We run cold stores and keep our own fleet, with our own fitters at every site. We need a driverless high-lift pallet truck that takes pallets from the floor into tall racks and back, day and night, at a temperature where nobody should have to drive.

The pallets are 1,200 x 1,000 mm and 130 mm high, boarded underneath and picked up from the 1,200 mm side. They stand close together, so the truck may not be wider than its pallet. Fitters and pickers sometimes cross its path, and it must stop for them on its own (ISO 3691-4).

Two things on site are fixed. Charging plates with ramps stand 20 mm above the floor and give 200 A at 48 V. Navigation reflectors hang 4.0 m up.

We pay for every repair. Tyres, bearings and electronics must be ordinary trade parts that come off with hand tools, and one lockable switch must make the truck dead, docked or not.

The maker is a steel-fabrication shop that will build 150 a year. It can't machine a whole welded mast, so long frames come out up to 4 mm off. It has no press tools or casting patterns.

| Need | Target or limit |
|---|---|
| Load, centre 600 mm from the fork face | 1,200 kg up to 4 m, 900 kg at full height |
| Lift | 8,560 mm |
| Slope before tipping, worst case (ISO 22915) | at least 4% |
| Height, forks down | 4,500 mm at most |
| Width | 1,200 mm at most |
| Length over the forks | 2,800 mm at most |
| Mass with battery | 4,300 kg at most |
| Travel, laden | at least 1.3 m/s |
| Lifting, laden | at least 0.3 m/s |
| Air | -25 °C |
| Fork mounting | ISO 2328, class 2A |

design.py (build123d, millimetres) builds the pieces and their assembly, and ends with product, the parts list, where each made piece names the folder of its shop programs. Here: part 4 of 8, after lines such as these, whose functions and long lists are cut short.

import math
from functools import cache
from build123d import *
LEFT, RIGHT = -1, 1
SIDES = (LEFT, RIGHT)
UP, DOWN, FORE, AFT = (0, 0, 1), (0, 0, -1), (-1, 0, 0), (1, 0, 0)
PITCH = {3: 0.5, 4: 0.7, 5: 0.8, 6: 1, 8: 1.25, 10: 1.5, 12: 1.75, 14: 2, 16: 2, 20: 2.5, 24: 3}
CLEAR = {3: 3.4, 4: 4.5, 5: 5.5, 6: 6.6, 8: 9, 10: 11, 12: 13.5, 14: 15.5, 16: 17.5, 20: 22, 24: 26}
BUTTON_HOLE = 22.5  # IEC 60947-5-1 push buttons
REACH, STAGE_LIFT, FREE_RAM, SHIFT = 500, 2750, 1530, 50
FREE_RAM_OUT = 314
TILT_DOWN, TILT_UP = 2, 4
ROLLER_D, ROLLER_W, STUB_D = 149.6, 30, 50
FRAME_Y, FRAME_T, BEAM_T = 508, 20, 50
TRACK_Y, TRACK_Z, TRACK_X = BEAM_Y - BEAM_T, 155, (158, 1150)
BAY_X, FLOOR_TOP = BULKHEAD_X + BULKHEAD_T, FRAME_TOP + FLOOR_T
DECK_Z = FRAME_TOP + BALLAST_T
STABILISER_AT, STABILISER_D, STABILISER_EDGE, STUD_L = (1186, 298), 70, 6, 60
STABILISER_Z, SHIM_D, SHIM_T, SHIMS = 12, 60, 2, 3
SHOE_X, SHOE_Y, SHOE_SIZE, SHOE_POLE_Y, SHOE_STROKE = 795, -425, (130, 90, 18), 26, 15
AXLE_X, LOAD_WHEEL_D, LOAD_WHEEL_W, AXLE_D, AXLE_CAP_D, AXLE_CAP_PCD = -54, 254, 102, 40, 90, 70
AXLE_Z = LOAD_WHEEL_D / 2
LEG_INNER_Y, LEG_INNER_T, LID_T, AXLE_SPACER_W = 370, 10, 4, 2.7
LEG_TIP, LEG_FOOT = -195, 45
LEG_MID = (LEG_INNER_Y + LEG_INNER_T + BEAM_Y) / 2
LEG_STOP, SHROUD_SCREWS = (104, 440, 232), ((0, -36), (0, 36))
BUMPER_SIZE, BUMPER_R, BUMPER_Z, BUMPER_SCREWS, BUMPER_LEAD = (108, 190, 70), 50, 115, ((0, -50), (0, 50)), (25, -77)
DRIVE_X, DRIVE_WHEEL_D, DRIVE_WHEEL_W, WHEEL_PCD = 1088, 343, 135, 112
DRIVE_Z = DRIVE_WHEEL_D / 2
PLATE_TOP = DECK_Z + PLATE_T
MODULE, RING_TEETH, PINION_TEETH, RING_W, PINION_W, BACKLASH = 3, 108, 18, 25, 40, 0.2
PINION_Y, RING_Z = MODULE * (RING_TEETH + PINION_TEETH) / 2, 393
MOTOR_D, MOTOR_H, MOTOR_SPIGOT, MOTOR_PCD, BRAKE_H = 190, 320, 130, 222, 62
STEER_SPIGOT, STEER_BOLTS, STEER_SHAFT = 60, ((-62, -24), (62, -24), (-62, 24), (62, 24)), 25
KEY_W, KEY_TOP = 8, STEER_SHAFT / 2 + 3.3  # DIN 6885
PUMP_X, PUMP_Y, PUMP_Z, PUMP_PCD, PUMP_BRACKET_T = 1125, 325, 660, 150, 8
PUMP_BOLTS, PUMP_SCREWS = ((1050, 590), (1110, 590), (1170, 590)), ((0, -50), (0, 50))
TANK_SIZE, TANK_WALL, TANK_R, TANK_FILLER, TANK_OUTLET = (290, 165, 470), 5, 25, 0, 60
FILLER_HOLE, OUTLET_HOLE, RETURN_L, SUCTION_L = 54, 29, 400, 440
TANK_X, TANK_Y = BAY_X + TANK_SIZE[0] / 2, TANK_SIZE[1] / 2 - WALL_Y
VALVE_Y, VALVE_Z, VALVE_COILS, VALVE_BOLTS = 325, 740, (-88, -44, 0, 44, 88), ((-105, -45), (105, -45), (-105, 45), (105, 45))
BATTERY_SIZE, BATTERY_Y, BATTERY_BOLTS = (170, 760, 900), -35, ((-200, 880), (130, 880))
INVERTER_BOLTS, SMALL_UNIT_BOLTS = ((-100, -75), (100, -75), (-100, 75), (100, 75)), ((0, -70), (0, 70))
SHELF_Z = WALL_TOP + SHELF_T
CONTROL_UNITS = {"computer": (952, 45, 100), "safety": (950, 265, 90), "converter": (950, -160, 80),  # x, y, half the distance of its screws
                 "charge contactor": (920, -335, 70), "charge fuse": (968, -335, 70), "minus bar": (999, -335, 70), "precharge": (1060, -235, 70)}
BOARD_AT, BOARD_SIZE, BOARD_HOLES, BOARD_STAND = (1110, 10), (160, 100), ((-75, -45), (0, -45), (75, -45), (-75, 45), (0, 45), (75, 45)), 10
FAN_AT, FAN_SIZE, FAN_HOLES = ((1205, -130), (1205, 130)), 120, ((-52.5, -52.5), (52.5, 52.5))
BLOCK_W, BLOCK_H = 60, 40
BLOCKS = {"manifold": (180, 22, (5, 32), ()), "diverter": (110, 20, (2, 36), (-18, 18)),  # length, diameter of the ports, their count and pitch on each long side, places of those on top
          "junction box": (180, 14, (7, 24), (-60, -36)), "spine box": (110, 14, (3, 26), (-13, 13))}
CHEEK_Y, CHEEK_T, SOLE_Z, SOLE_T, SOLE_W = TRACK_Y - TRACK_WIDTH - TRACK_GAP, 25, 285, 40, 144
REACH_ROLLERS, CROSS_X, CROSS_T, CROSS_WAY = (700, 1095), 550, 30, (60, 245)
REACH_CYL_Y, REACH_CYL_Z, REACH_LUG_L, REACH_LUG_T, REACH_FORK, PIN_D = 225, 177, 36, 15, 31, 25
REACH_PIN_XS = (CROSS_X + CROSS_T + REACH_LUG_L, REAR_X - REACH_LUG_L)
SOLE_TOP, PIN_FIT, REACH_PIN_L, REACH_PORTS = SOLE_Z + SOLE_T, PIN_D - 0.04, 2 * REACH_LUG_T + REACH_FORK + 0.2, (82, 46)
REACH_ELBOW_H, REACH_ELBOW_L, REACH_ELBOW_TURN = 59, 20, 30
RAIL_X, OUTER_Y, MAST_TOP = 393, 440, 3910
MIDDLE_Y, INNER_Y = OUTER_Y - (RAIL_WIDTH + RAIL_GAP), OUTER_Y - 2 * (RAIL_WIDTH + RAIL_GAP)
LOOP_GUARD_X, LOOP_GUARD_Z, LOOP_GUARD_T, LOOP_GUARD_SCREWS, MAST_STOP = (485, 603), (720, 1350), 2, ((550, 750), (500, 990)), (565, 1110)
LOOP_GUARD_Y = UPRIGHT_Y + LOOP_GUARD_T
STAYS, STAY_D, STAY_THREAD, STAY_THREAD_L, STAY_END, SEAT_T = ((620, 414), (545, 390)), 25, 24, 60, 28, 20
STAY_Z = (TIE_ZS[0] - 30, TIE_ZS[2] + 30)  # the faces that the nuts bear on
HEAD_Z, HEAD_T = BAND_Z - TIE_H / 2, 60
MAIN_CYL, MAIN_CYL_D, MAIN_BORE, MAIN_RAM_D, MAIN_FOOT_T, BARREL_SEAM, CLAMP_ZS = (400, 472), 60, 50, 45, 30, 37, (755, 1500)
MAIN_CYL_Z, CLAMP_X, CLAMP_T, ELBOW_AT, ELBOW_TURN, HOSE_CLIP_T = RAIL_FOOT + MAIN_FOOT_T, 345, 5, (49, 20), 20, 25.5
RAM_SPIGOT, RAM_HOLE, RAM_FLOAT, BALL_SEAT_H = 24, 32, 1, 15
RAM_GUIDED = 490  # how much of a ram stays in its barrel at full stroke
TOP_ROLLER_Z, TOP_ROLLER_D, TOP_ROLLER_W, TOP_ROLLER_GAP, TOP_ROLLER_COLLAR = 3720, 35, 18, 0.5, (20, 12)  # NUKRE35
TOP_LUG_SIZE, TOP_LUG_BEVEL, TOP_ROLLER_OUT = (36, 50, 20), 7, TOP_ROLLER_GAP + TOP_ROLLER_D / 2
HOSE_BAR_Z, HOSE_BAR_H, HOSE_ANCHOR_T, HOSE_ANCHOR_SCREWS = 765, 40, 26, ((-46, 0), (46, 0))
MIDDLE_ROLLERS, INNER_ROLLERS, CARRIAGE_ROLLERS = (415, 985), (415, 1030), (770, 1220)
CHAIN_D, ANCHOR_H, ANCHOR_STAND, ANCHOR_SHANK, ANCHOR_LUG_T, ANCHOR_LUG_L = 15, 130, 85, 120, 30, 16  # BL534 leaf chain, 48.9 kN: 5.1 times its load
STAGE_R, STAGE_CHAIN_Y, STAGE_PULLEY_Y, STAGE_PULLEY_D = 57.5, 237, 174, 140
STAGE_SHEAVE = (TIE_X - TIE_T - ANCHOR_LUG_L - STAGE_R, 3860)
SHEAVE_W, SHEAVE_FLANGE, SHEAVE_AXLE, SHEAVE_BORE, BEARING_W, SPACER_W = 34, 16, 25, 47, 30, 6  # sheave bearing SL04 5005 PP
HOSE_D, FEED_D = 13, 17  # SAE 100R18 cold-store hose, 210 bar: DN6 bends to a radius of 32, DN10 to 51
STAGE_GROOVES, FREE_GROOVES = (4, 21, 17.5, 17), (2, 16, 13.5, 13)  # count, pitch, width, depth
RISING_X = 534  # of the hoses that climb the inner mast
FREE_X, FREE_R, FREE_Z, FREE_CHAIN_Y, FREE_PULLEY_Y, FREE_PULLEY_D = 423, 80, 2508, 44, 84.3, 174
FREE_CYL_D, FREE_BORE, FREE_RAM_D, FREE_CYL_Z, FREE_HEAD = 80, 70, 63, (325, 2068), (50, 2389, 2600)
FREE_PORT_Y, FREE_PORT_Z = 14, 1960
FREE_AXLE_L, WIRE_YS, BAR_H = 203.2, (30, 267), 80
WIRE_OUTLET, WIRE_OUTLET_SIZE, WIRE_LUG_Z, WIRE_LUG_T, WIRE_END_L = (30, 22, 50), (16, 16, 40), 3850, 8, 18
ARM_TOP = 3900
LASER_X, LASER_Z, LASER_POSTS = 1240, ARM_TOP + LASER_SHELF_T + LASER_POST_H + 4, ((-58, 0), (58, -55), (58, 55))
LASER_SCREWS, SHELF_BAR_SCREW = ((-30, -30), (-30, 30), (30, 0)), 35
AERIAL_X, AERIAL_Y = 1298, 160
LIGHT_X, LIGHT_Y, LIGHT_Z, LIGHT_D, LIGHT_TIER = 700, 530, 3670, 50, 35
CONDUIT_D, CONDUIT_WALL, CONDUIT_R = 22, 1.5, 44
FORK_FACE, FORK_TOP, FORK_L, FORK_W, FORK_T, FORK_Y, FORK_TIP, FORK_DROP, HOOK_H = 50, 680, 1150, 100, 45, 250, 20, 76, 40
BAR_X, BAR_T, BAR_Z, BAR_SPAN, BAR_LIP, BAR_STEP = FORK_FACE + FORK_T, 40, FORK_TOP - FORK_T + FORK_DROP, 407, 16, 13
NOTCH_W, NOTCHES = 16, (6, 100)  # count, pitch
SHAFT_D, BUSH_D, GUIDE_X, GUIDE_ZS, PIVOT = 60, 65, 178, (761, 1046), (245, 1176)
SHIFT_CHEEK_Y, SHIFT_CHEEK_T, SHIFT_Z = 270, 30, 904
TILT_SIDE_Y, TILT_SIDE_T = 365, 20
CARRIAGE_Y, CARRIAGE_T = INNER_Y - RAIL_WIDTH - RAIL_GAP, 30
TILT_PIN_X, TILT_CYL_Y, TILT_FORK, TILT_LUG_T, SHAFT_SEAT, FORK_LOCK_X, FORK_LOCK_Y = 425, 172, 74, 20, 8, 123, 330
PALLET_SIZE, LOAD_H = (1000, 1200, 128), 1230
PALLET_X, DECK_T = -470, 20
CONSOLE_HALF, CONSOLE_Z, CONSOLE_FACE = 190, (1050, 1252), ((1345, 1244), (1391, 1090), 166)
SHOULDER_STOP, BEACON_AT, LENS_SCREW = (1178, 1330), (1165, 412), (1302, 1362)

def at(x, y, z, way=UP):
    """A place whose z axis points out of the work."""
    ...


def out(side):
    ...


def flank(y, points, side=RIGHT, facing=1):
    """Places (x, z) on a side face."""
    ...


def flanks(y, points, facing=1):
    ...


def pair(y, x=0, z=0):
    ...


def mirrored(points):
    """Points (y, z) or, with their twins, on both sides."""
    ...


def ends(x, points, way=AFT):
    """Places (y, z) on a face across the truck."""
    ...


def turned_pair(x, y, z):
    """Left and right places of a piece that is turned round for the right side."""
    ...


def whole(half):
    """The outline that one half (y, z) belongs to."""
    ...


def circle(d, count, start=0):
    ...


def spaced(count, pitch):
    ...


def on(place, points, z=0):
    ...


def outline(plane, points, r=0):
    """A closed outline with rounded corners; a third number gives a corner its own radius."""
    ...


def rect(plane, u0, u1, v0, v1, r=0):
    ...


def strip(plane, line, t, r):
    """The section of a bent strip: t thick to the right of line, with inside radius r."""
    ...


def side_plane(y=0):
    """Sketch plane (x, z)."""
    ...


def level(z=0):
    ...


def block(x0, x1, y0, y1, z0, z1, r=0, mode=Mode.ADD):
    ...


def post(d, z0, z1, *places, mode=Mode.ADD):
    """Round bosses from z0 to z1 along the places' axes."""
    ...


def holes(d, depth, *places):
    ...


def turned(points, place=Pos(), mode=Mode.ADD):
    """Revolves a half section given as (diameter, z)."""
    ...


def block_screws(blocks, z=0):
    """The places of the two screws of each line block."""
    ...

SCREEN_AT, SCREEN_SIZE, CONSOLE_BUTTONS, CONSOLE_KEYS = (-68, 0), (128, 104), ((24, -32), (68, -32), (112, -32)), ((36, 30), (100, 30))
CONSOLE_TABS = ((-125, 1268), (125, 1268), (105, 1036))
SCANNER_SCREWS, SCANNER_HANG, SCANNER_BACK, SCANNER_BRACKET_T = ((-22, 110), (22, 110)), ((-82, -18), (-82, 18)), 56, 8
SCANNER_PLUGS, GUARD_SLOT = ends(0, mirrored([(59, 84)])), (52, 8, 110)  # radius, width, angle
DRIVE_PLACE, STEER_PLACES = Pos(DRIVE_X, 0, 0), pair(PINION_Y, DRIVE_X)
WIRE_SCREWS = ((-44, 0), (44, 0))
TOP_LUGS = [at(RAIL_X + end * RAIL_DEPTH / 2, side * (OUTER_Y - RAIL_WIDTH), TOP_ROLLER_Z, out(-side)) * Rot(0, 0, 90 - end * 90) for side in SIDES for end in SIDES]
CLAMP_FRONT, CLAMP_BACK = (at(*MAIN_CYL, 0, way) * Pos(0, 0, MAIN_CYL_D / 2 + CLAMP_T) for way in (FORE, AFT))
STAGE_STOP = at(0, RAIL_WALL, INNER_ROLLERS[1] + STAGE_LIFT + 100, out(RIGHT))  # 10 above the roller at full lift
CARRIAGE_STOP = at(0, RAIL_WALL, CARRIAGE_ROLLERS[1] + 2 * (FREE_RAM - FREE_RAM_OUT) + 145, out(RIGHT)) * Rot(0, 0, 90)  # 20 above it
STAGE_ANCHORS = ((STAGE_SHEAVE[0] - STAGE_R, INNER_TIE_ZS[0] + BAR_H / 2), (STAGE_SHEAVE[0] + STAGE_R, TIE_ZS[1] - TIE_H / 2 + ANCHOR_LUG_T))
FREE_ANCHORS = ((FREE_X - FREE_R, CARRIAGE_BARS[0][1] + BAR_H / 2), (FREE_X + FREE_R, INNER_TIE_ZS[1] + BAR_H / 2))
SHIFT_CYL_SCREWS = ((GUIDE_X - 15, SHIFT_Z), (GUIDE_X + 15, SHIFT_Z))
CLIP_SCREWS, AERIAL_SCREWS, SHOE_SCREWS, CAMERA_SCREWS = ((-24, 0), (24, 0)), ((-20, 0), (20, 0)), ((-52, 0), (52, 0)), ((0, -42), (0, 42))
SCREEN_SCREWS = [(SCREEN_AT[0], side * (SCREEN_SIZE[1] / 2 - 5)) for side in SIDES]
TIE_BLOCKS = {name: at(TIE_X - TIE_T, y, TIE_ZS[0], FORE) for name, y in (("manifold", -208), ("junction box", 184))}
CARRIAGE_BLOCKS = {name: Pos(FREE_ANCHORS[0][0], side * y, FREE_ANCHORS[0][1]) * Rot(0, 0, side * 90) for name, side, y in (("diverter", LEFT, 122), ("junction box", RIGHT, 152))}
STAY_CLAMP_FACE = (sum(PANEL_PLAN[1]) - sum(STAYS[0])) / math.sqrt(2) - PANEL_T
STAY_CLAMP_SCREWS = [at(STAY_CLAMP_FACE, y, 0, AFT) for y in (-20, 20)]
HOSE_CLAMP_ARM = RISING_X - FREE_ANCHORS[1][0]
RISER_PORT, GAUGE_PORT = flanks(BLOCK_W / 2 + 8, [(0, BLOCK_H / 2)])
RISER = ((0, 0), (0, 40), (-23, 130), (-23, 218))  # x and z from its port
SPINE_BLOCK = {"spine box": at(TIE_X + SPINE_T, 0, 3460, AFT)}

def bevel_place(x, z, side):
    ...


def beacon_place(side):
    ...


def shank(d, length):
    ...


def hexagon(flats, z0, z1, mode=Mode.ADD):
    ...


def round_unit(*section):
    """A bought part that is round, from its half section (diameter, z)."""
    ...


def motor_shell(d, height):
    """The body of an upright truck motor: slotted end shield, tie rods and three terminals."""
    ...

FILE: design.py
def steering_unit(height):
    """Case of the steering gearmotor, or with a small height of the angle encoder."""
    with BuildPart() as part:
        turned(((0, -30), (STEER_SPIGOT - 0.06, -30), (STEER_SPIGOT - 0.06, 0), (80, 0), (80, min(height, 110)), (0, min(height, 110))))
        block(-73, 73, -44, 44, 0, 10, 12)
        if height > 110:
            turned(((0, 110), (104, 110), (104, 140), (98, 140), (98, height - 45), (104, height - 45), (104, height - 5), (94, height), (0, height)))
        turned(((0, -30), (32.1, -30), (32.1, 19.9), (44, 19.9), (44, 40.1), (0, 40.1)), mode=Mode.SUBTRACT)
        holes(CLEAR[8], 10, *on(Pos(), STEER_BOLTS, 10))
    return part.part


def steering_shaft():
    foot = RING_Z - PLATE_TOP
    with BuildPart() as part:
        turned(((0, foot + 0.5), (STEER_SHAFT - 0.02, foot + 0.5), (STEER_SHAFT - 0.02, foot + PINION_W), (32, foot + PINION_W), (32, 20), (43, 20), (43, 40), (0, 40)))
        block(0, KEY_TOP - 0.3, 0.02 - KEY_W / 2, KEY_W / 2 - 0.02, foot + 2, foot + PINION_W - 2)
        holes(8, 18, at(0, 0, foot, DOWN))
    return part.part


# ---------------------------------------------------------------- bought: mast and hydraulics

def roller_stub(web, width):
    """The fixed part of a combined roller: weld stub, inner race and side roller; web is how far off the channel's web stands."""
    a, b = web - 3 - width, web - 3
    with BuildPart() as part:
        turned(((0, -10), (STUB_D - 0.2, -10), (STUB_D - 0.2, 0), (100, 0), (100, a - 0.1), (90, a - 0.1), (90, b - 4.9), (100, b - 4.9), (100, b), (0, b)))
        post(30, -32, 32, at(0, 0, web - 15.2, AFT))
    return part.part


def roller_ring(web, width):
    a, b = web - 3 - width, web - 3
    return round_unit((90.1, a), (ROLLER_D - 4, a), (ROLLER_D, a + 2), (ROLLER_D, b - 2), (ROLLER_D - 4, b), (101, b), (101, b - 5), (90.1, b - 5))


def guide_roller_stud():
    """Its eccentric collar, which sets the gap to the rail, is drawn centred"""
    (collar, deep), top = TOP_ROLLER_COLLAR, TOP_ROLLER_W + 1.5
    with BuildPart() as part:
        turned((*shank(16, 32.5), (16, -deep), (collar - 0.03, -deep), (collar - 0.03, 0), (27, 0), (27, 1.4), (20, 1.4), (20, top - 2.9), (27, top - 2.9), (27, top), (0, top)))
        hexagon(8, top - 6, top, Mode.SUBTRACT)
    return part.part


def guide_roller():
    a, b = 1.5, TOP_ROLLER_W + 1.5
    return round_unit((20.1, a), (TOP_ROLLER_D - 2, a), (TOP_ROLLER_D, a + 1), (TOP_ROLLER_D, b - 1), (TOP_ROLLER_D - 2, b), (28, b), (28, b - 3), (20.1, b - 3))


def ball_washer():
    """DIN 6319 C: its ball, of radius 32, touches the seat's cone of 120 degrees."""
    r, (d, z) = 32, (37, BALL_SEAT_H - 10)
    with BuildPart() as part:
        post(44, 0, BALL_SEAT_H)
        with Locations((0, 0, z + d / 2 * math.tan(math.radians(30)) - r / math.cos(math.radians(30)))):
            Sphere(r, mode=Mode.INTERSECT)
        holes(25, BALL_SEAT_H, Pos(0, 0, BALL_SEAT_H))
    return part.part


def ball_seat():
    """DIN 6319 G."""
    z = BALL_SEAT_H - 10
    return round_unit((37, z), (60, z), (60, BALL_SEAT_H), (28, BALL_SEAT_H), (28, z + 4.5 * math.tan(math.radians(30))))


def barrel_section(d, bore, rod, length, room):
    """Half section of a cylinder's barrel, from its base along z; the piston runs between the two heights of room."""
    return ((0, 0), (d, 0), (d, length), (rod + 0.1, length), (rod + 0.1, room[1]), (bore + 0.1, room[1]), (bore + 0.1, room[0]), (0, room[0]))


def rod_section(bore, rod, piston, end):
    return ((0, piston), (bore, piston), (bore, piston + 30), (rod, piston + 30), (rod, end), (0, end))


MAIN_BARREL_L, FREE_BARREL_L = 3800 - MAIN_CYL_Z, FREE_CYL_Z[1] - FREE_CYL_Z[0]
MAIN_PISTON, FREE_ROOM = MAIN_BARREL_L - RAM_GUIDED - STAGE_LIFT, FREE_BARREL_L - 80 - FREE_RAM
RAM_END = Pos(0, 0, HEAD_Z + HEAD_T + RAM_FLOAT - MAIN_CYL_Z)
REACH_CYL_L, REACH_BASE, REACH_PISTON = REACH_PIN_XS[1] - REACH_PIN_XS[0], 28, 20
TILT_CYL_L, SHIFT_BARREL_L = TILT_PIN_X - GUIDE_X, 195
TILT_PORTS, SHIFT_PORTS = [(x, z) for z in (121, 153) for x in (-16, 16)], (182, 152)


def tilt_stroke(angle):
    """How far the tilt cylinders are out when the fork tips are up by angle."""
    eye = (Vector(GUIDE_X, 0, GUIDE_ZS[0]) - Vector(PIVOT[0], 0, PIVOT[1])).rotate(Axis.Y, angle) + Vector(PIVOT[0], 0, PIVOT[1])
    return (eye - Vector(TILT_PIN_X, 0, GUIDE_ZS[0])).length - TILT_CYL_L


def main_port(side):
    return Rot(0, 0, side * ELBOW_TURN) * at(MAIN_CYL_D / 2 + 3, 0, ELBOW_AT[1], AFT)


def main_barrel(side):
    with BuildPart() as part:
        turned(barrel_section(MAIN_CYL_D, MAIN_BORE, MAIN_RAM_D, MAIN_BARREL_L, (MAIN_PISTON, MAIN_PISTON + 30 + STAGE_LIFT)))
        turned(((MAIN_CYL_D - 2, BARREL_SEAM), (MAIN_CYL_D + 2, BARREL_SEAM - 2), (MAIN_CYL_D + 2, BARREL_SEAM + 2)), mode=Mode.SUBTRACT)
        post(24.8, -25, 0)
        post(22, -10, 0, main_port(side))
        holes(14, 14, main_port(side))
    return part.part


def barrel_elbow():
    x, z = ELBOW_AT
    with BuildPart() as part:
        turned((*shank(14, 12), (14, 0), (22, 0), (22, 27), (0, 27)), main_port(0))
        post(20, z, z + 50, Pos(x, 0))
    return part.part


def main_ram():
    """Solid, held by its long guide and pinned at its ball seat: its buckling load is over 3.5 times its 21 kN."""
    shoulder = HEAD_Z - BALL_SEAT_H - MAIN_CYL_Z
    with BuildPart() as part:
        turned(rod_section(MAIN_BORE, MAIN_RAM_D, MAIN_PISTON, shoulder))
        post(RAM_SPIGOT, shoulder, RAM_END.position.Z)
        holes(16, 36, RAM_END)
    return part.part


def free_barrel():
    x, z = RISING_X - FREE_X, FREE_PORT_Z - FREE_CYL_Z[0]
    with BuildPart() as part:
        turned(barrel_section(FREE_CYL_D, FREE_BORE, FREE_RAM_D, FREE_BARREL_L, (FREE_ROOM, FREE_ROOM + 30 + FREE_RAM)))
        holes(16, 36, at(0, 0, 0, DOWN))
        block(FREE_BORE / 2 + 2, x + 12, -26, 26, z + 10, z + 45, 3)
        post(22, z, z + 10, *pair(FREE_PORT_Y, x))
    return part.part


def free_ram():
    top = FREE_HEAD[1] - FREE_CYL_Z[0]
    with BuildPart() as part:
        turned(rod_section(FREE_BORE, FREE_RAM_D, FREE_ROOM + FREE_RAM_OUT, top))
        post(24.9, top, top + 34)
    return part.part


def spherical_eye(z):
    """An eye with a spherical plain bearing, whose ball is drawn straight"""
    post(50, -11, 11, at(0, 0, z, AFT))
    post(32, 0.5 - REACH_FORK / 2, REACH_FORK / 2 - 0.5, at(0, 0, z, AFT))
    post(PIN_D + 0.05, -REACH_FORK / 2, REACH_FORK / 2, at(0, 0, z, AFT), mode=Mode.SUBTRACT)


def reach_port(z):
    """The mouth of a swivel elbow, turned so that its hose passes between the other elbow and the stabiliser."""
    return Pos(0, -REACH_ELBOW_H, z) * Rot(0, 180 - REACH_ELBOW_TURN, 0) * Pos(0, 0, REACH_ELBOW_L)


def reach_barrel():
    with BuildPart() as part:
        turned(barrel_section(64, 50, 28, REACH_CYL_L - 2 * REACH_BASE, (REACH_PISTON, REACH_PISTON + 30 + REACH)), Pos(0, 0, REACH_BASE))
        block(-11, 11, -18, 18, 15, REACH_BASE)
        spherical_eye(0)
        post(18, 28, REACH_ELBOW_H + 9, *(at(0, 0, z, out(LEFT)) for z in REACH_PORTS))
        post(12, -REACH_ELBOW_L, 0, *(reach_port(z) for z in REACH_PORTS))
    return part.part


def reach_rod():
    with BuildPart() as part:
        turned(rod_section(50, 28, REACH_BASE + REACH_PISTON, REACH_CYL_L - 18))
        spherical_eye(REACH_CYL_L)
    return part.part


def tilt_barrel():
    """The block on its back is a double counterbalance valve, which holds the tilt even if a hose bursts."""
    half = TILT_FORK / 2 - 0.4
    with BuildPart() as part:
        turned(barrel_section(64, 50, 28, 150, (40 + tilt_stroke(-TILT_DOWN), 70 + tilt_stroke(TILT_UP))), Pos(0, 0, 20))
        post(46, -half, half, at(0, 0, 0, AFT))
        post(PIN_D + 0.05, -half, half, at(0, 0, 0, AFT), mode=Mode.SUBTRACT)
        block(-28, 28, -62, -27, 106, 168, 3)
        post(16, 62, 70, *(at(x, 0, z, out(LEFT)) for x, z in TILT_PORTS))
    return part.part


def tilt_rod():
    with BuildPart() as part:
        turned(rod_section(50, 28, 60, TILT_CYL_L - 34))
        post(78, -20, 20, at(0, 0, TILT_CYL_L, AFT))
        post(SHAFT_D + 0.08, -20, 20, at(0, 0, TILT_CYL_L, AFT), mode=Mode.SUBTRACT)
    return part.part


def shift_barrel():
    with BuildPart() as part:
        turned(barrel_section(50, 40, 22, SHIFT_BARREL_L, (26, 56 + 2 * SHIFT)))
        holes(8, 19, *(at(x - GUIDE_X, 0, 0, DOWN) for x, _ in SHIFT_CYL_SCREWS))
        post(12, 20, 27, *(at(0, 0, z, AFT) for z in SHIFT_PORTS))
    return part.part


def shift_rod():
    end = TILT_SIDE_Y - TILT_SIDE_T - 10
    with BuildPart() as part:
        turned(rod_section(40, 22, 26 + SHIFT, end))
        holes(12, 26, Pos(0, 0, end))
    return part.part


def chain_anchor():
    """Stands between two nuts, with a lock nut behind the lower one. The two anchors of a chain take up 135 mm, 3% of the longest."""
    with BuildPart() as part:
        block(-12, 12, -15, 15, ANCHOR_STAND, ANCHOR_H)
        block(-12, 12, -9, 9, ANCHOR_H - 22, ANCHOR_H, mode=Mode.SUBTRACT)
        post(6, -15, 15, at(0, 0, ANCHOR_H - 9, out(RIGHT)))
        post(16, -ANCHOR_SHANK, ANCHOR_STAND)
    return part.part


FORK_CABLE = ((FORK_FACE - FORK_L + 50, FORK_TOP - FORK_TIP / 2), (FORK_FACE + FORK_T / 2, FORK_TOP - FORK_T / 2), (FORK_FACE + FORK_T / 2, SHIFT_Z))
DUCT_W, DUCT_R, DUCT_Y = 8, 35, FORK_W / 2 - 6
FORK_EYES = ends(FORK_FACE - FORK_L, [(side * 25, FORK_TOP - FORK_TIP / 2) for side in SIDES], FORE)
FORK_LATCH = Pos(BAR_X + BAR_LIP / 2, 0, BAR_Z + BAR_SPAN + HOOK_H)


def fork():
    """ISO 2328 class 2A hooks. The sensors' leads run in a covered duct along the neutral fibre."""
    tip, sole, top, lip, back = FORK_FACE - FORK_L, FORK_TOP - FORK_T, BAR_Z + BAR_SPAN, BAR_X + BAR_LIP + 1, BAR_X + BAR_T + 1
    profile = ((tip, FORK_TOP, 3), (FORK_FACE, FORK_TOP, 15), (FORK_FACE, top + HOOK_H, 12), (back, top + HOOK_H, 6), (back, top - BAR_STEP + 1), (lip, top - BAR_STEP + 1), (lip, top), (BAR_X, top),
               (BAR_X, BAR_Z - 2), (lip, BAR_Z - 2), (lip, BAR_Z + BAR_STEP - 2), (back, BAR_Z + BAR_STEP - 2), (back, BAR_Z - 20, 6), (BAR_X, BAR_Z - 34), (BAR_X, sole, 35), (tip + 650, sole), (tip, FORK_TOP - FORK_TIP, 3))
    with BuildPart() as part:
        extrude(outline(side_plane(), profile), FORK_W / 2, both=True)
        for side in SIDES:
            extrude(outline(level(FORK_TOP), ((tip, side * (FORK_W / 2 - 15)), (tip + 35, side * FORK_W / 2), (tip, side * FORK_W / 2))), FORK_T, dir=DOWN, mode=Mode.SUBTRACT)
        holes(20, 30, FORK_LATCH)
        holes(NOTCH_W - 0.8, HOOK_H, FORK_LATCH)
        holes(8, 30, *FORK_EYES)
        holes(7, 54, *FORK_EYES)
        with Locations(*FORK_EYES):
            Cone(4, 6, 2, align=(Align.CENTER, Align.CENTER, Align.MAX), mode=Mode.SUBTRACT)
        holes(12, 76, *flank(DUCT_Y, FORK_CABLE[:1]))
        with BuildSketch(side_plane(DUCT_Y)):
            with BuildLine():
                FilletPolyline(*FORK_CABLE, radius=DUCT_R)
                offset(amount=DUCT_W / 2)
            make_face()
        extrude(amount=DUCT_W / 2, both=True, mode=Mode.SUBTRACT)
        holes(7, FORK_T / 2, at(BAR_X, DUCT_Y, FORK_CABLE[2][1], AFT))
    return part.part


def fork_latch():
    """Its pin is lifted by the knob to move the fork; the spring inside is left undrawn"""
    pin, tip = NOTCH_W - 1, 1 - HOOK_H - BAR_STEP
    with BuildPart() as part:
        turned((*shank(pin, -tip), (pin, -26), (20, -26), (20, 0), (10, 0), (10, 18), (28, 22), (28, 30), (0, 30)))
        hexagon(24, 0, 8)
    return part.part


def pump_motor():
    with BuildPart() as part:
        motor_shell(180, 340)
        post(196, 0, 14)
        holes(10, 20, *(at(x, y, 0, DOWN) for x, y in circle(PUMP_PCD, 4, 45)))
        holes(8, 18, *(at(x, y, 0, DOWN) for x, y in PUMP_SCREWS))
    return part.part


def gear_pump():
    with BuildPart() as part:
        post(116, -20, 0)
        holes(CLEAR[8], 20, *on(Pos(), PUMP_SCREWS))
        block(-38, 38, -42, 42, -125, -20, 14)
        post(28, 36, 54, at(0, 0, -75, AFT), at(0, 0, -75, FORE))
    return part.part


def valve_block():
    with BuildPart() as part:
        block(-120, 120, -60, 60, 0, 70, 4)
        post(34, 60, 118, *(at(x, 0, 42, out(RIGHT)) for x in VALVE_COILS))
        post(20, 60, 74, *(at(x, 0, z, out(LEFT)) for x in (-66, -22, 22, 66) for z in (20, 52)))
        holes(CLEAR[8], 70, *on(Pos(), VALVE_BOLTS, 70))
    return part.part


def line_block(name):
    """The manifold, the diverter valve or a junction box."""
    length, d, ports, upper = BLOCKS[name]
    with BuildPart() as part:
        block(-length / 2, length / 2, -BLOCK_W / 2, BLOCK_W / 2, 0, BLOCK_H, 4)
        post(d, -BLOCK_W / 2 - 8, BLOCK_W / 2 + 8, *(at(u, 0, BLOCK_H / 2, out(RIGHT)) for u in spaced(*ports)))
        if upper:
            post(d, BLOCK_H, BLOCK_H + 8, *(Pos(u, 0, 0) for u in upper))
        if name == "diverter":
            post(30, length / 2, length / 2 + 40, at(0, 0, BLOCK_H / 2, AFT))
        if name == "manifold":
            holes(18, 14, RISER_PORT)
            holes(14, 14, GAUGE_PORT)
        holes(CLEAR[6], BLOCK_H, *block_screws({name: Pos()}, BLOCK_H))
    return part.part


def pressure_transducer():
    with BuildPart() as part:
        turned((*shank(14, 12), (14, 0), (21, 0), (21, 48), (12, 48), (12, 60), (0, 60)))
        hexagon(22, 0, 10)
    return part.part


# ---------------------------------------------------------------- bought: electrics

grid = lambda us, vs: [(u, v) for v in vs for u in us]
shelf_screws = lambda name: [(0, side * CONTROL_UNITS[name][2]) for side in SIDES]
UNITS = {  # length, width, height, screws, plugs
    "inverter": (176, 170, 72, INVERTER_BOLTS, [*grid((-32, 0, 32), (-35,)), *grid((-60, -25, 60), (50,))]),
    "servo": (110, 116, 52, SMALL_UNIT_BOLTS, [(0, -30), (-30, 30), (30, 30), (0, 30)]),
    "contactor": (62, 100, 70, SMALL_UNIT_BOLTS, grid((0,), (-30, 30, 0))),
    **{name: (28, 100, 36, SMALL_UNIT_BOLTS, grid((0,), (-30, 30))) for name in ("fuse", "steering fuse", "control fuse", "charge fuse")},
    "charge contactor": (62, 100, 70, SMALL_UNIT_BOLTS, [*grid((-15, 15), (-32, 32)), (0, 0)]),
    "minus bar": (28, 100, 30, SMALL_UNIT_BOLTS, grid((0,), spaced(4, 25))),
    "precharge": (44, 100, 40, SMALL_UNIT_BOLTS, grid((0,), (-30, 30, 0))),
    "computer": (120, 176, 70, shelf_screws("computer"), grid((-40, 0, 40), (-50, 0, 50))),
    "safety": (110, 156, 90, shelf_screws("safety"), grid(spaced(4, 26), spaced(6, 24))),
    "converter": (110, 136, 50, shelf_screws("converter"), grid((-30, 30), (-40, 0, 40)))}


def flanged_unit(name, foot=5):
    """An electronic unit on a base with ears, its plugs on top."""
    length, width, height, screws, plugs = UNITS[name]
    reach = [max(abs(p[k]) for p in screws) + 10 for k in (0, 1)]
    with BuildPart() as part:
        block(-max(reach[0], length / 2), max(reach[0], length / 2), -max(reach[1], width / 2), max(reach[1], width / 2), 0, foot, 4)
        block(-length / 2, length / 2, -width / 2, width / 2, foot, height, 6)
        post(14, height, height + 10, *on(Pos(), plugs))
        holes(CLEAR[6], foot, *on(Pos(), screws, foot))
    return part.part


BATTERY_POSTS = grid((-35, 0, 35), (-320,))  # plus, management and minus, in one plug


def battery():
    """With the hood and the side covers off and its plug pulled, it lifts out through the gap in the shelf."""
    length, width, height = BATTERY_SIZE
    with BuildPart() as part:
        block(-length / 2, length / 2, -width / 2, width / 2, 0, height)
        chamfer(part.edges().filter_by(Axis.Z), 16)
        chamfer(part.edges().group_by(Axis.Z)[0], 14)
        for y in (-200, 200):
            block(-4, 4, y - 35, y + 35, height, height + 50)
            holes(30, 8, at(4, y, height + 25, AFT))
        block(-55, 55, -340, -300, height, height + 30, 5)
        post(20, height + 30, height + 40, *on(Pos(), BATTERY_POSTS))
        holes(12, 22, *ends(length / 2, [(y - BATTERY_Y, z - FLOOR_TOP) for y, z in BATTERY_BOLTS]))
    return part.part


def fan():
    half = FAN_SIZE / 2
    with BuildPart() as part:
        block(-half, half, -half, half, 0, 25, 6)
        holes(FAN_SIZE - 6, 25, Pos(0, 0, 25))
        post(42, 2, 23)
        with Locations(*(Rot(0, 0, a) * Pos(39, 0, 12.5) * Rot(35, 0, 0) for a in range(0, 360, 72))):
            Box(40, 26, 2)
        holes(CLEAR[4], 25, *on(Pos(), FAN_HOLES, 25))
    return part.part


def charging_block():
    """Hangs below the scanners' plane. The truck backs onto a ramped floor plate 20 high, which the block and the scanner's guard clear by 8 or more at any wear of the tyre."""
    length, width, height = SHOE_SIZE
    with BuildPart() as part:
        block(-length / 2, length / 2, -width / 2, width / 2, 0, height, 4)
        holes(CLEAR[8], height, *on(Pos(), SHOE_SCREWS, height))
        holes(15, 8, *on(Pos(), SHOE_SCREWS, height))
    return part.part


def charging_contact():
    """The floor plate presses it 4 to 7 mm into the block; its springs and their room are left undrawn"""
    height = SHOE_SIZE[2]
    with BuildPart() as part:
        extrude(outline(side_plane(), whole(((55, height), (25, height + SHOE_STROKE)))), 10, both=True)
    return part.part


def scanner_housing():
    with BuildPart() as part:
        post(106, 102, 150)
        block(-SCANNER_BACK, 0, -32, 32, 102, 150)
        block(49, 54, -16, 16, 106, 132, mode=Mode.SUBTRACT)
        holes(6, 14, *ends(-SCANNER_BACK, SCANNER_SCREWS, FORE))
    return part.part

def scanner_display():
    with BuildPart() as part:
        block(46, 52, -16, 16, 66, 92)
    return part.part


def scanner_optics():
    with BuildPart() as part:
        turned(((0, 2), (66, 2), (72, 8), (92, 52), (106, 54), (106, 102), (0, 102)))
        block(46, 54, -16, 16, 66, 92, mode=Mode.SUBTRACT)
        post(6, 50, 54, *(Rot(0, 0, turn) * at(0, 0, z, AFT) for turn in (28, 38) for z in (73, 85)))
        block(-20, 0, -66, 66, 58, 94, 2)
        holes(5, 10, *SCANNER_PLUGS)
    return part.part


def bumper():
    """Covers the 250 mm in front of a load wheel that the legs shade from the scanners, from 20 above the floor.
    It gives 45 mm after it has switched; from its creep of 0.2 m/s the laden truck stops in 35, the response included."""
    width, height, depth = BUMPER_SIZE
    with BuildPart() as part:
        extrude(outline(side_plane(), ((-width / 2, 0), (width / 2, 0), (width / 2, depth, BUMPER_R), (-width / 2, depth, BUMPER_R))), height / 2, both=True)
        post(11.6, -LID_T - 2, 0, Pos(*BUMPER_LEAD))
        holes(CLEAR[4], depth, *on(Pos(), BUMPER_SCREWS, depth))
        holes(10, depth - 3, *on(Pos(), BUMPER_SCREWS, depth))
    return part.part


def stop_shroud():
    """The button's mushroom sinks into it with 1 mm all round."""
    with BuildPart() as part:
        block(-7, 7, -43, 43, 0, 2, 6)
        turned(((0, 0), (42, 0), (42, 13), (40, 16), (38, 16), (38, 2), (0, 2)))
        holes(BUTTON_HOLE, 2, Pos(0, 0, 2))
        holes(CLEAR[4], 2, *on(Pos(), SHROUD_SCREWS, 2))
    return part.part


def draw_wire():
    """The wire leaves over a swivelling pulley in the block beside the drum."""
    with BuildPart() as part:
        block(-52, 52, -14, 14, 0, 6, 4)
        block(-30, 30, -14, 14, 6, 40)
        post(68, -14, 14, at(0, 0, 44, out(RIGHT)))
        with Locations(WIRE_OUTLET):
            Box(*WIRE_OUTLET_SIZE)
        holes(CLEAR[6], 6, *on(Pos(), WIRE_SCREWS, 6))
    return part.part


def wire_end():
    with BuildPart() as part:
        turned((*shank(6, 8), (6, WIRE_END_L - 4), (3, WIRE_END_L), (0, WIRE_END_L)))
        hexagon(10, 0, 6)
    return part.part


def operator(*head, neck=24):
    """A panel part of the 22 mm range: its head (diameter, z) on a threaded neck."""
    return round_unit((0, -neck), (22, -neck), (22, 0), *head, (0, head[-1][1]))


def selector():
    with BuildPart() as part:
        add(operator((30, 0), (30, 6), (26, 8)))
        block(-13, 13, -4, 4, 8, 22, 3)
    return part.part


def key_switch():
    with BuildPart() as part:
        add(operator((28, 0), (28, 8), (20, 12)))
        block(-11, 11, -1.5, 1.5, 12, 34, 1)
    return part.part


def console_hinge():
    """The console swings up for service once its lower screw is out; drawn rigid"""
    drop = CONSOLE_TABS[0][1] - CONSOLE_Z[1]
    with BuildPart() as part:
        block(-36, 36, -drop, 12, 0, 3, 2)
        post(8, -11.5, 11.5, *(at(u, 4 - drop, 5, AFT) for u in spaced(3, 24)))
        holes(CLEAR[5], 3, Pos(0, 0, 3))
    return part.part


def isolator_handle():
    with BuildPart() as part:
        add(operator((46, 0), (46, 12), (42, 16), neck=34))
        block(-10, 10, -44, 22, 6, 36, 6)
    return part.part


def legend_plate():
    with BuildPart() as part:
        block(-37, 37, -40, 40, 0, 6, 4)
        holes(BUTTON_HOLE, 6, Pos(0, 0, 6))
    return part.part


def switch_block(width, depth):
    """The contacts behind a panel part; they screw onto its neck."""
    with BuildPart() as part:
        turned(((22, 0), (30, 0), (30, -4), (width, -4), (width, -depth), (0, -depth), (0, -25), (22, -25)))
    return part.part


def screen():
    with BuildPart() as part:
        block(-SCREEN_SIZE[0] / 2, SCREEN_SIZE[0] / 2, -SCREEN_SIZE[1] / 2, SCREEN_SIZE[1] / 2, 0, 3, 3)
        block(-56, 56, -39, 39, -20, 0, 2)
        holes(CLEAR[4], 3, *on(Pos(-SCREEN_AT[0], 0, 3), SCREEN_SCREWS))
    return part.part


KEYPAD, KEYPAD_KEYS = Plane((6, 0, 75), x_dir=(92, 0, -26), z_dir=(26, 0, 92)), ((-18, -16), (-18, 16), (0, 0), (0, 18), (18, 0), (18, 18))


def pendant():
    with BuildPart() as part:
        extrude(outline(side_plane(), ((-52, 0), (46, 0), (52, 62), (-40, 88), (-52, 80)), 5), 37.9, both=True)
        turned(((0, 0), (44, 0), (36, 95), (14, 150), (0, 150)), at(42, 0, 38, (1, 0, 0.1)))
        extrude(strip(side_plane(), ((44, 7), (100, 7), (136, 36)), 4, 10), 8, both=True)  # trigger guard
        extrude(strip(level(72), ((-50, 20), (-78, 20), (-78, -20), (-50, -20)), 5, 8), 3, both=True)  # hanging loop
        post(10, 0, 4, *on(KEYPAD.location, KEYPAD_KEYS))
        block(-38, 38, -8, 8, 0, 4, mode=Mode.SUBTRACT)
        post(25, 0, 7, mode=Mode.SUBTRACT)
    return part.part


def pendant_magnet():
    return round_unit((0, 0), (25, 0), (25, 7), (0, 7))


def pendant_keypad():
    with BuildPart() as part:
        extrude(rect(KEYPAD, -38, 38, -30, 30, 4), 1.5)
        holes(11, 1.5, *on(KEYPAD.location, KEYPAD_KEYS, 1.5))
    return part.part


def light_column():
    rings = [(d, -z - k * LIGHT_TIER) for k in range(4) for d, z in ((LIGHT_D, 27), (30, 27), (30, 55), (LIGHT_D, 55))]
    return round_unit((0, 14), (22, 14), (22, 0), (44, 0), (LIGHT_D, -12), *rings, (LIGHT_D, -170), (30, -174), (30, -186), (46, -190), (46, -220), (0, -220))


def laser_base():
    with BuildPart() as part:
        block(-43, 43, -43, 43, 0, 22, 25)
        holes(5, 12, *(at(x, y, 0, DOWN) for x, y in LASER_SCREWS))
    return part.part


def laser_body():
    with BuildPart() as part:
        block(-43, 43, -43, 43, 22, 56, 25)
        post(16, 40, 62, at(0, 0, 34, (0.7, 0.7, 0)))
    return part.part


def aerial_box():
    with BuildPart() as part:
        block(-30, 30, -24, 24, -38, 0, 6)
        holes(4, 12, *on(Pos(), AERIAL_SCREWS))
    return part.part


def saddle_clip():
    r = CONDUIT_D / 2
    with BuildPart() as part:
        extrude(outline(side_plane(), [(x, z, rounding) for side in SIDES for x, z, rounding in ((side * 32, 0, 0), (side * 32, 2, 0), (side * (r + 2), 2, 0), (side * (r + 2), 2 * r + 2, r + 1.9))[::-side]]), 10, both=True)
        extrude(outline(side_plane(), ((-r, 0), (-r, 2 * r, r - 0.1), (r, 2 * r, r - 0.1), (r, 0))), 10, both=True, mode=Mode.SUBTRACT)
        holes(CLEAR[6], 2, *on(Pos(), CLIP_SCREWS, 2))
    return part.part


def stay_clamp():
    with BuildPart() as part:
        block(-20, STAY_CLAMP_FACE, -26, 26, -15, 15, 2)
        holes(STAY_D, 30, Pos(0, 0, 15))
        holes(6, 18, *STAY_CLAMP_SCREWS)
    return part.part


def hose_clamp():
    x = HOSE_CLAMP_ARM
    with BuildPart() as part:
        block(-12, x + 12, -19, 19, 0, 30, 3)
        holes(HOSE_D, 30, *(Pos(x, y, 30) for y in spaced(*FREE_GROOVES[:2])))
        holes(CLEAR[6], 30, Pos(0, 0, 30))
    return part.part


def hose_anchor():
    """Grips the hoses or cables that run over a pulley."""
    with BuildPart() as part:
        block(-52, 52, -15, 15, 0, HOSE_ANCHOR_T, 2)
        holes(FEED_D, 30, *flank(15, [(u, 12) for u in spaced(*STAGE_GROOVES[:2])]))
        holes(CLEAR[6], HOSE_ANCHOR_T, *on(Pos(), HOSE_ANCHOR_SCREWS, HOSE_ANCHOR_T))
    return part.part


def hose_clip():
    with BuildPart() as part:
        block(-6, 28, -13, 13, 0, HOSE_CLIP_T, 2)
        holes(FEED_D, 26, *flank(13, [(16, 11)]))
        holes(CLEAR[4], HOSE_CLIP_T, Pos(0, 0, HOSE_CLIP_T))
    return part.part


def cable_clip():
    with BuildPart() as part:
        block(-6, 6, -6, 15, -12, 0, 2)
        holes(4, 12, Pos())
        holes(7, 12, at(6, 9, -6, AFT))
    return part.part


def riser():
    x, z = RISER[-1]
    with BuildPart() as part:
        with BuildLine() as path:
            FilletPolyline(*((u, 0, w) for u, w in RISER), (x, 34, z), radius=18)
        with BuildSketch():
            Circle(7.5)
        sweep(path=path.wire())
        post(18, -12, 0)
        hexagon(24, 0, 12)
        post(24, z - 62, z - 26, Pos(x, 0, 0))
        post(22, 20, 40, at(x, 0, z, out(RIGHT)))
    return part.part


def grommet(hole, wall):
    """Sits in a hole of that diameter, in a wall below z = 0."""
    bore, rim = hole - 4, hole + 8
    return round_unit((bore, 2), (rim, 2), (rim, 0), (hole, 0), (hole, -wall), (hole + 2, -wall), (hole + 2, -wall - 2), (bore, -wall - 2))


def barbed_neck(hole):
    """Half section of a neck that squeezes the tank's grommet by 15%, with a barb under it."""
    neck, under = hole - 3.4, -TANK_WALL - 2
    return (neck - 2, under - 9), (neck + 1, under), (neck, under), (neck, 2)


def return_filter():
    """Its down pipe ends below the lowest oil level."""
    return round_unit((0, -170), (19, -170), (19, -RETURN_L), (23, -RETURN_L), (23, -170), (FILLER_HOLE - 5.4, -170), *barbed_neck(FILLER_HOLE), (76, 2), (76, 42), (60, 56), (0, 56))


SUCTION_TAIL = at(45, 0, 26, AFT)


def suction_fitting():
    with BuildPart() as part:
        turned(((20, -SUCTION_L), (OUTLET_HOLE - 5.4, -SUCTION_L), *barbed_neck(OUTLET_HOLE), (36, 2), (36, 44), (0, 44), (0, 38), (20, 38)))
        post(25, -34, 0, SUCTION_TAIL)
        holes(19, 45, SUCTION_TAIL)
    return part.part


def camera():
    with BuildPart() as part:
        block(-18, 18, -50, 50, 0, 5, 4)
        block(-18, 18, -34, 34, 5, 48, 4)
        holes(20, 3, *ends(-18, ((-15, 28), (15, 28)), FORE))
        holes(CLEAR[5], 5, *on(Pos(), CAMERA_SCREWS, 5))
    return part.part


# ---------------------------------------------------------------- what the truck carries

def pallet():
    length, width, height = PALLET_SIZE
    foot = DECK_T - height
    with BuildPart() as part:
        for y in (20 - width / 2, 0, width / 2 - 20):
            block(-length / 2, length / 2, y - 20, y + 20, foot + 18, 0)
        for x in (-260, 260):
            extrude(outline(side_plane(), ((x - 150, foot + 18), (x - 120, foot + 42), (x + 120, foot + 42), (x + 150, foot + 18))), width, both=True, mode=Mode.SUBTRACT)
        for k in range(7):
            x = (k - 3) * (length - 100) / 6
            block(x - 50, x + 50, -width / 2, width / 2, 0, DECK_T)
        for x in (45 - length / 2, 0, length / 2 - 45):
            block(x - 45, x + 45, -width / 2, width / 2, foot, foot + 18)
    return part.part


def load():
    """Six bonded layers of cartons."""
    length, width, layer = *PALLET_SIZE[:2], LOAD_H / 6
    with BuildPart() as part:
        for k in range(6):
            block(20 - length / 2, length / 2 - 20, 20 - width / 2, width / 2 - 20, k * layer, (k + 1) * layer)
            across, along = ((3, 4), (4, 3))[k % 2]
            with Locations(Pos(0, 0, (k + 0.5) * layer - 2)):
                with GridLocations(length / across, width / along, across, along):
                    Box(length / across - 6, width / along - 6, layer - 4)
    return part.part


def threads(d, length, *places, male=False, pitch=None):
    """The threads of a bought part, each from its place inward."""
    return [{"male": male, "d": d, "pitch": pitch or PITCH[d], "from": list(p.position), "to": list((p * Pos(0, 0, -length)).position)} for p in places]


def cable(d, finish, *route):
    """A cable along a line of corners, which are rounded; a fourth number gives a corner its radius, and a name says which body carries the corners after it."""
    bodies, corners, radii, body = [], [], [], "chassis"
    for item in route:
        if isinstance(item, str):
            body = item
        else:
            bodies, corners, radii = [*bodies, body], [*corners, Vector(*list(item)[:3])], [*radii, [*item, 4 * d][3]]
    legs = [b - a for a, b in zip(corners, corners[1:])]
    backs = [0, *(r * math.tan(math.radians(a.get_angle(b) / 2)) for r, a, b in zip(radii[1:], legs, legs[1:])), 0]
    room = [1, *(min(1, leg.length / (a + b + 1e-6)) for leg, a, b in zip(legs, backs, backs[1:])), 1]
    through = []
    for k, leg in enumerate(legs):
        way = leg.normalized()
        for n, sign in ((k, 1), (k + 1, -1)):
            point = corners[n] + way * (sign * backs[n] * min(room[n:n + 2]))
            if not through or (point - Vector(through[-1][1])).length > 1:
                through.append([bodies[n], [round(v, 1) for v in point], [round(v, 3) for v in way]])
    return {"d": d, "finish": finish, "through": through}


def row(name, first, last):
    return [f"{name}-{k}" for k in range(first, last + 1)]


if __name__ == "__main__":
    copies = lambda piece, places: [place * piece for place in places]
    flipped_pair = lambda z: [Pos(0, 0, z) * Rot(90 - side * 90, 0, 0) for side in SIDES]
    stabilisers = pair(STABILISER_AT[1], STABILISER_AT[0], STABILISER_Z)
    load_wheels = flanks(LEG_MID, [(AXLE_X, AXLE_Z)])
    wheel_bearings = [p * Pos(0, 0, z) for p in load_wheels for z in (-LOAD_WHEEL_W / 2, LOAD_WHEEL_W / 2 - 18)]
    hub_caps = flanks(FRAME_Y, [(AXLE_X, AXLE_Z)])
    leg_stops = pair(LEG_MID, LEG_STOP[0], LEG_STOP[2])
    shoulder_stops = [bevel_place(*SHOULDER_STOP, side) for side in SIDES]
    mast_stops = flanks(LOOP_GUARD_Y, [MAST_STOP])
    bumpers = ends(LEG_TIP, mirrored([(LEG_MID, BUMPER_Z)]), FORE)
    drive_wheel = at(DRIVE_X, 0, DRIVE_Z, out(RIGHT))
    motor = DRIVE_PLACE * Pos(0, 0, PLATE_TOP)
    tacho = motor * Pos(0, 0, MOTOR_H + BRAKE_H)
    steering, encoder = [p * Pos(0, 0, PLATE_TOP) for p in STEER_PLACES]
    tank = Pos(TANK_X, TANK_Y, DECK_Z + TANK_SIZE[2] / 2)
    filler, outlet = (tank * Pos(x, 0, TANK_SIZE[2] / 2) for x in (TANK_FILLER, TANK_OUTLET))
    board = Pos(*BOARD_AT, SHELF_Z + BOARD_STAND)
    reach_cylinder = at(REACH_PIN_XS[1], REACH_CYL_Y, REACH_CYL_Z, FORE)
    reach_pins = [at(x, REACH_CYL_Y - REACH_FORK / 2 - REACH_LUG_T, REACH_CYL_Z, out(LEFT)) for x in REACH_PIN_XS]
    reach_caps = [pin * at(0, 0, -REACH_PIN_L, DOWN) for pin in reach_pins]
    reach_rollers = [p * Rot(0, 0, 90) for p in flanks(CHEEK_Y, [(x, TRACK_Z) for x in REACH_ROLLERS])]
    rollers = [p for y, zs in ((MIDDLE_Y, MIDDLE_ROLLERS), (INNER_Y, INNER_ROLLERS), (CARRIAGE_Y, CARRIAGE_ROLLERS)) for p in flanks(y, [(RAIL_X, z) for z in zs])]
    stays = [Pos(x, side * y, STAY_Z[0]) for side in SIDES for x, y in STAYS]
    guide_rollers = [p * Pos(TOP_ROLLER_OUT, 0, 0) for p in TOP_LUGS]
    ball_seats, ram_ends = (pair(MAIN_CYL[1], MAIN_CYL[0], z) for z in (HEAD_Z - BALL_SEAT_H, HEAD_Z + HEAD_T + RAM_FLOAT))
    rail_stops = [rail * stop for y, stop in ((MIDDLE_Y, STAGE_STOP), (INNER_Y, CARRIAGE_STOP)) for rail in turned_pair(RAIL_X, y, 0)]
    stage_anchors = [p * Rot(0, 0, 180 * k) for k, (x, z) in enumerate(STAGE_ANCHORS) for p in pair(STAGE_CHAIN_Y, x, z)]
    free_anchors = [p for x, z in FREE_ANCHORS for p in pair(FREE_CHAIN_Y, x, z)]
    anchor_nuts = [p * at(0, 0, -t, DOWN) for anchors, t in ((stage_anchors[:2], BAR_H), (stage_anchors[2:], ANCHOR_LUG_T), (free_anchors, BAR_H)) for p in anchors]
    main_cylinders = pair(MAIN_CYL[1], MAIN_CYL[0], MAIN_CYL_Z)
    elbows = [p * Rot(0, 0, side * ELBOW_TURN) for side, p in zip(SIDES, main_cylinders)]
    clamps = [Pos(0, 0, z) * Rot(90 - side * 90, 0, 0) for side in SIDES for z in CLAMP_ZS]
    hose_clips = [clamp * CLAMP_BACK for clamp in clamps]
    manifold, mast_box = TIE_BLOCKS.values()
    diverter, fork_box = CARRIAGE_BLOCKS.values()
    spine_box = SPINE_BLOCK["spine box"]
    riser_foot, transducer = Pos((manifold * RISER_PORT).position), manifold * GAUGE_PORT
    laser = Pos(LASER_X, 0, LASER_Z)
    aerials = pair(AERIAL_Y, AERIAL_X, ARM_TOP)
    lights = pair(LIGHT_Y, LIGHT_X, LIGHT_Z)
    beacons = [beacon_place(side) for side in SIDES]
    stage_sheaves = flanks(STAGE_CHAIN_Y, [STAGE_SHEAVE])
    free_sheaves = flanks(FREE_CHAIN_Y, [(FREE_X, FREE_Z)])
    sheave_bearings = [p * Pos(0, 0, SHEAVE_W / 2 - BEARING_W) for p in stage_sheaves + free_sheaves]
    free_cylinder = Pos(FREE_X, 0, FREE_CYL_Z[0])
    tilt_pins = flanks(CARRIAGE_Y - CARRIAGE_T - 0.3, [(TILT_PIN_X, GUIDE_ZS[0])], -1)
